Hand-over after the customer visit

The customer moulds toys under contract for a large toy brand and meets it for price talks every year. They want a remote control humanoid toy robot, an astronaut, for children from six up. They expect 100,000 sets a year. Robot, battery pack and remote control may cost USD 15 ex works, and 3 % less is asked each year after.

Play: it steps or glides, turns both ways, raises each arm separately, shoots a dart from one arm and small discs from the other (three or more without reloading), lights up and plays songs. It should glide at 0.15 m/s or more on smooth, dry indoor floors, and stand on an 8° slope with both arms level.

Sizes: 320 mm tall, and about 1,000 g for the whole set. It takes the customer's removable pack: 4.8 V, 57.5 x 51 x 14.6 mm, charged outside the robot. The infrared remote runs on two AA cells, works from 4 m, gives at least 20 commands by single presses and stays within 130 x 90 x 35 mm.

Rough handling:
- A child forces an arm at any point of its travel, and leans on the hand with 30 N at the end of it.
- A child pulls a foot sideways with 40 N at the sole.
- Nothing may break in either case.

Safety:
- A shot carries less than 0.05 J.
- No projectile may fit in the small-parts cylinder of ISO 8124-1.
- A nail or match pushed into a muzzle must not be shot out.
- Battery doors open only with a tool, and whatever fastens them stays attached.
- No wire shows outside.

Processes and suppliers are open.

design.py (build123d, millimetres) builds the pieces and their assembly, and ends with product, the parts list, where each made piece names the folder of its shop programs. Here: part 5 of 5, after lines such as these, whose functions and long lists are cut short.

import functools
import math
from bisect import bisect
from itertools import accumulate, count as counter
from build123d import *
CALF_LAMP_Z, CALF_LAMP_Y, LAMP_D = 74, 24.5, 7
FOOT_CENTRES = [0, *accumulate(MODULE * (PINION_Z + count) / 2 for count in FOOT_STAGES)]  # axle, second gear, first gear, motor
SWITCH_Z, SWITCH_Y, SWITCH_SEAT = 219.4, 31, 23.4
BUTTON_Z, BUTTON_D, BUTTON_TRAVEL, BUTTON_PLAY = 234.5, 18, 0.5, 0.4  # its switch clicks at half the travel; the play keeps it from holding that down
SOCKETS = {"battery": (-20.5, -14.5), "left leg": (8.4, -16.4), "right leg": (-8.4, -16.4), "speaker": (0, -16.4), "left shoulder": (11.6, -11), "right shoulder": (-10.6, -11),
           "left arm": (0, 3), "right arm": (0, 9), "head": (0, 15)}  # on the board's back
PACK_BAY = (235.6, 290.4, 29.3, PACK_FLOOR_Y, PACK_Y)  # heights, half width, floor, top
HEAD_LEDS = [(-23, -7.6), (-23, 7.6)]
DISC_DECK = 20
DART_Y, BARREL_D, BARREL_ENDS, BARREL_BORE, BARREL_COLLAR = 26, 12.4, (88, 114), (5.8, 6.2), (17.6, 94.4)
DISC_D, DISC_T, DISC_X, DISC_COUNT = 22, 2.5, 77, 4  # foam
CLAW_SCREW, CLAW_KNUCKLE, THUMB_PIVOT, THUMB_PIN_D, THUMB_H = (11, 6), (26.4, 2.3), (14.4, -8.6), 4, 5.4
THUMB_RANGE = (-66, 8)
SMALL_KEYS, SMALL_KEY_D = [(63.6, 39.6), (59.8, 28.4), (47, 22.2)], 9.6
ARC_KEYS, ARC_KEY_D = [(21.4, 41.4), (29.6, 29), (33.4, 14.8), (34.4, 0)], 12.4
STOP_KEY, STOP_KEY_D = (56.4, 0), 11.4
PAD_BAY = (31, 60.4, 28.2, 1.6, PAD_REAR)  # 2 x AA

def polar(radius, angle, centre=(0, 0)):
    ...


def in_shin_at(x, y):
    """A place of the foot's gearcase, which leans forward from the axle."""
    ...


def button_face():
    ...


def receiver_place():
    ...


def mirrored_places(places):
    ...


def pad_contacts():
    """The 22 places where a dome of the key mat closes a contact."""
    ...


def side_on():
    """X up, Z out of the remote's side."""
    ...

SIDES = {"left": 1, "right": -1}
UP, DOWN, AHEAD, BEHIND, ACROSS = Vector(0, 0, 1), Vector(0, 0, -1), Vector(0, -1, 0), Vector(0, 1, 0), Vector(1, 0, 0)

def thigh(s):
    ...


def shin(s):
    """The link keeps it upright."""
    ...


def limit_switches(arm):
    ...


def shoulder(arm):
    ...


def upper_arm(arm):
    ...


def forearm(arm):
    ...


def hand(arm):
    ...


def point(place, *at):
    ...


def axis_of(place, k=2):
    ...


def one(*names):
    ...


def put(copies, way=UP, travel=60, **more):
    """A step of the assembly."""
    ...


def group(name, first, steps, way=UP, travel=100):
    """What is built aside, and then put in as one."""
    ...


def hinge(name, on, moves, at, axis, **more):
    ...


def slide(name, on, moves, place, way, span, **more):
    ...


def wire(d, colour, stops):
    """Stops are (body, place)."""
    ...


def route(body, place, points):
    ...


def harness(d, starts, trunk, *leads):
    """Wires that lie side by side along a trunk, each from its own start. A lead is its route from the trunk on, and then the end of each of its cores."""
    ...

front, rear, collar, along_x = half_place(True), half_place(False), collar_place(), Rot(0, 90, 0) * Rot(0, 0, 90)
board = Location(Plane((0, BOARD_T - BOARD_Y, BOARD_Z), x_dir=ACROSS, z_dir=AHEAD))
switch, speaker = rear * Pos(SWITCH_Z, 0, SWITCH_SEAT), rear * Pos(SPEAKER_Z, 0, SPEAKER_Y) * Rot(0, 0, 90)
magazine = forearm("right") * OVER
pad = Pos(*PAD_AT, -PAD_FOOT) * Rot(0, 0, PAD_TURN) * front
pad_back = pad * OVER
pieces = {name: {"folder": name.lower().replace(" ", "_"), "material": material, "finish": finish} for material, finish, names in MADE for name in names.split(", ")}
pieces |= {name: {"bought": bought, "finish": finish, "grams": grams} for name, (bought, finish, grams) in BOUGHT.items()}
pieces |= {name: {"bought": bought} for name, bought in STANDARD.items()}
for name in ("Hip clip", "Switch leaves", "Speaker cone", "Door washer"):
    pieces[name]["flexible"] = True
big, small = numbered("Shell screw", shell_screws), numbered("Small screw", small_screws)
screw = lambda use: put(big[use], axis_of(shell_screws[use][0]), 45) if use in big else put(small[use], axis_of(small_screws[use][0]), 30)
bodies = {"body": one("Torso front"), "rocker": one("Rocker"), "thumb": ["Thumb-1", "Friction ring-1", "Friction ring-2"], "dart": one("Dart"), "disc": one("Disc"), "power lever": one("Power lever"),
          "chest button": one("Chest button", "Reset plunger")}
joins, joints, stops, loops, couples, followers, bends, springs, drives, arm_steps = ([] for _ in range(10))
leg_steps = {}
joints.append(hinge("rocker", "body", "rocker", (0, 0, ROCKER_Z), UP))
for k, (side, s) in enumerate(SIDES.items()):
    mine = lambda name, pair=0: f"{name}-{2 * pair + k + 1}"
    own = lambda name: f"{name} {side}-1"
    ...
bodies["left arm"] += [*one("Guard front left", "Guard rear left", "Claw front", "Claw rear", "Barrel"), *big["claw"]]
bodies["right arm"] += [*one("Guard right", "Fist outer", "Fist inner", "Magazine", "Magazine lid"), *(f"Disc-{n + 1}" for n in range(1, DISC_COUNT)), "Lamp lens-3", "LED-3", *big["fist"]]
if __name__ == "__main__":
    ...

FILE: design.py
    joints += [hinge("thumb", "left arm", "thumb", point(hand("left"), *THUMB_PIVOT), axis_of(hand("left")), range=THUMB_RANGE, holds_by=one("Friction ring", "Claw front")),
               slide("dart", "left arm", "dart", forearm("left") * Pos(BARREL_ENDS[1], DART_Y), axis_of(forearm("left"), 0), [0, 90], loose=True),
               slide("disc", "right arm", "disc", magazine * Pos(DISC_X, 0, DISC_DECK), axis_of(magazine, 0), [0, 90], loose=True),
               slide("power", "body", "power lever", switch, axis_of(switch, 1), [-3.6, 0], holds_by=one("Power lever", "Power switch")),
               slide("chest button", "body", "chest button", front * Pos(BUTTON_Z, 0, button_face()), BEHIND, [-BUTTON_PLAY, BUTTON_TRAVEL], holds_by=one("Reset plunger", "Reset switch"))]
    stops += [{"joint": "power", "at": end, "between": one("Power lever", "Power switch")} for end in (-3.6, 0)]
    stops += [{"joint": "chest button", "at": -BUTTON_PLAY, "between": one("Chest button", "Chest cover")}, {"joint": "chest button", "at": BUTTON_TRAVEL, "between": one("Chest button", "Torso front")}]
    glued = {"Torso front": ("Chest cover", "Brow left", "Brow right", "Rib plate left", "Rib plate right"), "Collar": ("Dome", "Head"), "Head": ("Visor", "Sensor window", "Receiver"),
             "Pelvis rear": ("Speaker gasket",), "Arm front left": ("Guard front left",), "Arm rear left": ("Guard rear left",), "Arm rear right": ("Guard right",), "Arm front right": ("Magazine",), "Remote front": ("Emitter window",)}
    joins += [[*one(name, base), "glue"] for base, names in glued.items() for name in names]
    joins += [*([f"LED-{n}", f"Lamp lens-{n}", "glue"] for n in (1, 2, 3)), *([f"LED-{n}", "Collar-1", "glue"] for n in (4, 5)), ["Lamp lens-3", "Guard right-1", "glue"],
              *([f"Side strip-{n}", "Remote front-1", "glue"] for n in (1, 2)), [*one("Magazine lid", "Magazine"), "snap"], [*one("Reset switch", "Main board"), "solder"],
              *([copy, "Remote board-1", "solder"] for copy in ("Infrared LED-1", "Spring contact-1", "Spring contact-2", "Plus contact-1", "Plus contact-2"))]

    def shut(name, n, place, sizes):
        """A battery door swings in about its hooks, and its screw is driven through the washer that lies under it."""
        swing = {"put": one(name), "turn": {"at": point(place, sizes[0], 0, sizes[4] - 1), "axis": axis_of(place, 1), "angle": -10}, "path": [axis_of(place * Rot(0, -10, 0), 0) * 1.4, axis_of(place) * 30]}
        return [put(f"Door washer-{n}", axis_of(place)), swing, put(f"Door screw-{n}", axis_of(place), 30)]

    crown, face = axis_of(collar), axis_of(pad)
    keys = [f"{name}-{n + 1}" for name, places in (("Small key", SMALL_KEYS), ("Arc key", ARC_KEYS), ("Stop key", [STOP_KEY])) for n in range(len(mirrored_places(places)))]
    pads, pills = ["Rocker pad-1", "Rocker pad-2"], [f"Carbon pill-{n + 1}" for n in range(len(pad_contacts()))]
    joins += [*([pill, "Key mat-1", "overmould"] for pill in pills), *([f"Door washer-{n}", f"Door screw-{n}", "press"] for n in (1, 2)), ["Door nut-1", "Backpack-1", "press"], ["Door nut-2", "Remote rear-1", "press"]]
    contacts, strips = [f"{name} contact-{n}" for name in ("Spring", "Plus") for n in (1, 2)], ["Side strip-1", "Side strip-2"]
    bodies["remote"] = [*one("Remote front", "Remote rear", "Remote door", "Remote board", "Key mat", "Emitter window", "Infrared LED"), *keys, *pads, *contacts, *strips, "Cell-1", "Cell-2", *big["remote"],
                        "Door screw-2", "Door washer-2", "Door nut-2", *pills]
    joints.append(slide("remote", "body", "remote", pad, AHEAD, [0, 120], loose=True))
    # The legs go on one at a time, with the rocker in plain sight; their wires are laid into the open beam, and the pelvis closes round them.
    hips = [put(one("Hip axle", "Link axle"), ACROSS, 120), *leg_steps["left"], put("Rocker-1", -ACROSS), *leg_steps["right"], put("Pelvis front-1", AHEAD),
            *group("seat", "Pelvis rear-1", [put(one("Speaker basket", "Speaker cone", "Speaker gasket", "Speaker terminals"), AHEAD)], BEHIND), screw("pelvis")]
    helmet = [put(["LED-4", "LED-5"], -crown), *group("head", "Head-1", [put("Receiver-1", -crown), put("Sensor window-1", crown), put("Visor-1", AHEAD)], crown), put("Dome-1", crown)]
    remote = [put(keys, -face), put(pads, -face), *group("mat", "Key mat-1", [put(pills, -face)], -face),
              *group("remote back", "Remote rear-1", [put("Door nut-2", face), put(contacts, -face), *group("emitter", "Remote board-1", [put("Infrared LED-1", -face)], face)], -face), screw("remote"),
              put(strips[0], axis_of(pad * side_on().inverse())), put(strips[1], -axis_of(pad * side_on().inverse())), put("Emitter window-1", UP), put("Cell-1", -face), put("Cell-2", -face), *shut("Remote door", 2, pad_back, PAD_BAY)]
    # Helmet, arms and hips are each plugged into the open board while they lie beside the torso, and are then laid in; the back goes on last.
    order = [{"put": one("Torso front")}, *group("board", "Main board-1", [put(one("Reset switch", "Reset plunger"), AHEAD)], BEHIND), screw("board"),
             put(one("Brow left", "Brow right", "Rib plate left", "Rib plate right"), AHEAD), put("Chest button-1", AHEAD), put("Chest cover-1", AHEAD),
             {"group": "helmet", "steps": [{"put": one("Collar")}, *helmet]}, {"put": ["@helmet"], "path": [axis_of(collar, 0) * 20, crown * 60]},
             *arm_steps, *group("hips", "Hip beam-1", hips, BEHIND, 160),
             *group("back", "Torso rear-1", [put(one("Power switch", "Power lever"), AHEAD), screw("switch"), put("Battery plug-1", BEHIND)], BEHIND), screw("torso"),
             *group("backpack", "Backpack-1", [put("Door nut-1", AHEAD)], BEHIND), screw("backpack"), put("Battery-1", BEHIND), *shut("Battery door", 1, rear, PACK_BAY),
             *group("remote", "Remote front-1", remote, face)]

    # Supply: the NiMH pack gives 4.8 V and up to 3 A, through the battery plug and the power switch (end tag to middle tag) to J1 of the main board, and there through a resettable fuse that holds 1.5 A and trips at 3 A.
    # That rail feeds three MX1508 (1.5 A a bridge) and the sound amplifier; a regulator makes 3.3 V at 0.2 A for the controller and the receiver.
    # U3 and U2 drive the left and right foot and shoulder motors (0.75 A each, stalled). J2 and J3 go to the feet and calf lamps; J4 and J5 to the shoulders and their two limit switches each.
    # U4 drives the launchers (0.3 A) by J6 and J7, which bring back a cycle switch each; J7 also feeds the arm's lamp. J8: receiver and helmet lamps. J9: loudspeaker.
    # Only a left and a right lead share a plug, and they share its pin-out too: legs 4 poles, shoulders 5, arms 6, head 7, loudspeaker 2.
    # The bridges return through a 0.1 ohm shunt, by which the controller finds a stalled motor and stops it after a second.
    # The stop key and the chest button put all bridges to sleep; the power switch cuts the rail. The remote runs on two AA cells, 3 V and 50 mA, in pulses of 140 mA.
    # The leads of helmet and arms lie in service loops of 60 mm between the gearcases. The pack's lead is long enough to lift it out and unplug it. Each soldered end gets a bead of glue for relief, which is left out
    world = Location()
    plug = lambda name, *poles, pitch=1.5: [route("body", board * Pos(*SOCKETS[name]), [(pitch * ((max(poles) + 1) / 2 - pole), 0, z) for z in (-0.1, -4)]) for pole in poles]
    plus, minus = plug("battery", 1, 2, pitch=2.5)
    twin = lambda body, place, points: [route(body, place, [(x, side * y, z) for x, y, z in points]) for side in (-1, 1)]
    under_pack = [(257, 0.7, 32), (253.4, 0.7, 29.6), (249, 0.7, 24)]
    cables = [*(wire(1.2, colour, end) for colour, end in zip(("red", "black"), twin("body", rear, [(241, 5.4, 38.8), (245, 5.4, 37.7), (267, 5.2, 37.7), *((x, 2.2, z) for x, z in (polar(4.1, turn, (276.2, 33.6)) for turn in range(90, -91, -45))), (273, 2, 29.5)]))),
              wire(1.2, "red", route("body", rear, [*under_pack, (243, 1.6, 14), (234, 3, 8.6), (225, 4.5, 11), (SWITCH_Z + 0.6, 4.5, 17.8)])),
              wire(1.2, "red", plus + route("body", world, [(-17.4, -3, 223.4), (-9, 8, 221.4), (-0.3, 17.6, SWITCH_Z)])),
              wire(1.2, "black", minus + route("body", world, [(-19, -3, 226), (-9, 5, 228), (-3, 9, 235), (-1.6, 14, 243)]) + twin("body", rear, under_pack[::-1])[0]),
              *harness(0.8, plug("speaker", 2, 1), route("body", world, [(0, -6, 221), (0, -0.5, 213), (0, 5, 206), (0, 14, 202.6)]), ([], *(route("body", speaker, [(x, -8.9, -3.9)]) for x in (-1.35, 1.35)))),
              *harness(0.7, plug("head", 6, 5, 7, 1, 3, 2, 4), route("body", world, [(0, -10.6, 261), (0, -4, 266), (0, 8, 268), (0, 18, 272), (0, 19, 280), (0, 10, 282), (0, -1, 275)]),
                       (route("body", world, [(0, -9, 275.4)]) + route("body", collar, [(-1.5, 0, -3)]), *(route("body", collar * receiver_place(), [(-1, y, -4)]) for y in (-2.5, 0, 2.5))),
                       *((route("body", world, [(-y / 4, -12, 270)]) + route("body", collar, [(x + 9, y * 0.8, -10.6)]),
                          route("body", collar, [(x + 1.5, y, -8.6)]), route("body", collar, [(x + 2, y + 1, -10.6), (x - 1.25, y + 0.4, -9.2)])) for x, y in HEAD_LEDS))]
    for side, s in SIDES.items():
        run = lambda body, place, points: route(f"{side} {body}", place, [(x, y, s * z) for x, y, z in points])
        torso = lambda points: route("body", world, [(s * x, y, z) for x, y, z in points])
        in_shin, in_forearm = functools.partial(run, "shin", shin(s)), functools.partial(run, "arm", forearm(side))
        to_shin = (torso([(7, -5.4, 220.4), (5.8, -1.4, 211), (5.8, -1, 196), (9.6, -1, 186.8), (17, -3, 185.2), (23, -6.8, 180.2), (28, -6.8, 175)])
                   + run("thigh", thigh(s), [(172.6, -7, 13), (165, -6, 7.4), (150, -9.6, 6.4), (130, -13.4, 6), (118, -16, 6)]) + in_shin([(105, -19, 6.6), (90, -16, 9)]))
        cables += harness(0.8, plug(f"{side} leg", *(1, 2, 3, 4)[::s]), to_shin, (in_shin([(70, -10, 15)]), *(in_shin([(*bend, 18.6), (*in_shin_at(FOOT_CENTRES[3] + 1.1, y), 19.2)]) for bend, y in (((55, -11), -6.6), ((57, -1), 6.6)))),
                          (in_shin([(81, -7, 6.4), (76, 5, 1.6)]), *(in_shin([(CALF_LAMP_Z + x, CALF_LAMP_Y - 9, 0)]) for x in (1.25, -1.25))))
        cables += harness(0.8, plug(f"{side} shoulder", 1, 2, 4, 3, 5, 3), torso([(10, -6, 228.4), (5.4, 1, 236)]),
                          (torso([(4.4, 5, 255), (4.4, 6, 273), (7, 15, 284)]), torso([(13, 22.4, 284.4), (15.4, 24.6, 280)]), torso([(15, 21, 286.4), (25, 23, 285.6), (28.6, 24.6, 280)])),
                          *((torso(way), *twin("body", place, [(4.4, 1.2, -0.3)])) for way, place in zip(([(4.4, 5, 255), (5, 6, 268)], [(5, -4, 249), (5.4, -11, 258)]), limit_switches(side))))
        to_elbow = (torso([(1.4, -7, 247), (2, 4, 248.6), (2, 15, 251), (2, 17, 257), (2, 9, 259.6), (3.4, 1.6, 260.6)]) + run("arm", shoulder(side), [(9, 0, 0), (14, 0, 0), (50, 0, 0), (55, 0, 0), (60.4, -4, -1)])
                    + run("arm", upper_arm(side), [(18, 0, -3), (30, 0, -8), (41, 1.8 * s - 2.2, -15)]))
        if s > 0:  # gearmotor, cycle switch and lamp
            poles = (1, 2, 6, 5)
            leads = [([(50, 0, 0), (58, -8.6, 0), (65, -13.5, 0)], [(71.8, -13.5, 0)], [(73, -14.1, 1.4), (80.2, -13.5, 0)]),
                     ([(50, 0, 0), (57, 6, -3.6), (61, 12, -5.6)], [(62.1, 17.2, -10.2)], [(64.5, 17.2, -10.2)])]
        else:
            poles = (1, 2, 6, 5, 3, 4)
            leads = [([(50, -6.4, 2), (59, -8.4, 4), (65, -14, 3), (69.6, -18.8, 1)], [(74.8, -19.4, 0)], [(76, -19.9, 1.4), (83.2, -19.4, 0)]),
                     ([(50, -6.4, 0), (57, -7.8, -3.6), (60.4, -12, -6.6)], [(60, -11.9, -10.4)], [(62.4, -11.9, -10.4)]),
                     ([(50, -6.4, 0), (58, -5.5, -3.8), (63, -3.4, -6)], [(65.2, -1.6, -12)], [(62.8, -1.6, -12)])]
        cables += harness(0.7, plug(f"{side} arm", *poles), to_elbow, *(map(in_forearm, lead) for lead in leads))

    product = {
        "name": "Spaceman infrared toy robot", "yearly": 100000, "pieces": pieces, "bodies": bodies, "joins": joins, "joints": joints, "stops": stops, "loops": loops, "couples": couples,
        "followers": followers, "bends": bends, "springs": springs, "drives": drives, "order": order,
        "rolls": {"along": AHEAD, "wheels": [[f"{side} {name}", f"{piece}-{k + 1}"] for k, side in enumerate(SIDES) for name, piece in (("wheel", "Tyre"), ("toe roller", "Roller tyre"))]},
        "beside": one("Remote front"), "cables": cables,
        "tools": [{"on": "Claw front-1", "at": point(hand("left"), 28, -10), "payload_kg": 0.02}, {"on": "Fist outer-1", "at": point(hand("right"), 22, -6), "payload_kg": 0.02}],
        "show": [{"move": {"roll": -60, "remote": 60, "left shoulder": -60, "right shoulder": -10}, "seconds": 1.2}, {"light": True, "seconds": 0.3},
                 {"move": {"roll": -90, "remote": 90, "left hip": -11, "right shoulder": 50}, "seconds": 1}, {"move": {"disc cam": 90, "disc": 90}, "seconds": 0.6},
                 {"move": {"roll": -120, "remote": 120, "left hip": 3, "left shoulder": 0, "right shoulder": 0}, "seconds": 1}, {"move": {"dart cam": 90, "dart": 90}, "seconds": 0.6},
                 {"move": {"roll": -60, "remote": 60, "left hip": -11, "dart cam": 360, "disc cam": 360}, "seconds": 1.2}],
        "spec": {"grams": 1000, "size": [None, None, 320], "volts": 4.8},
    }
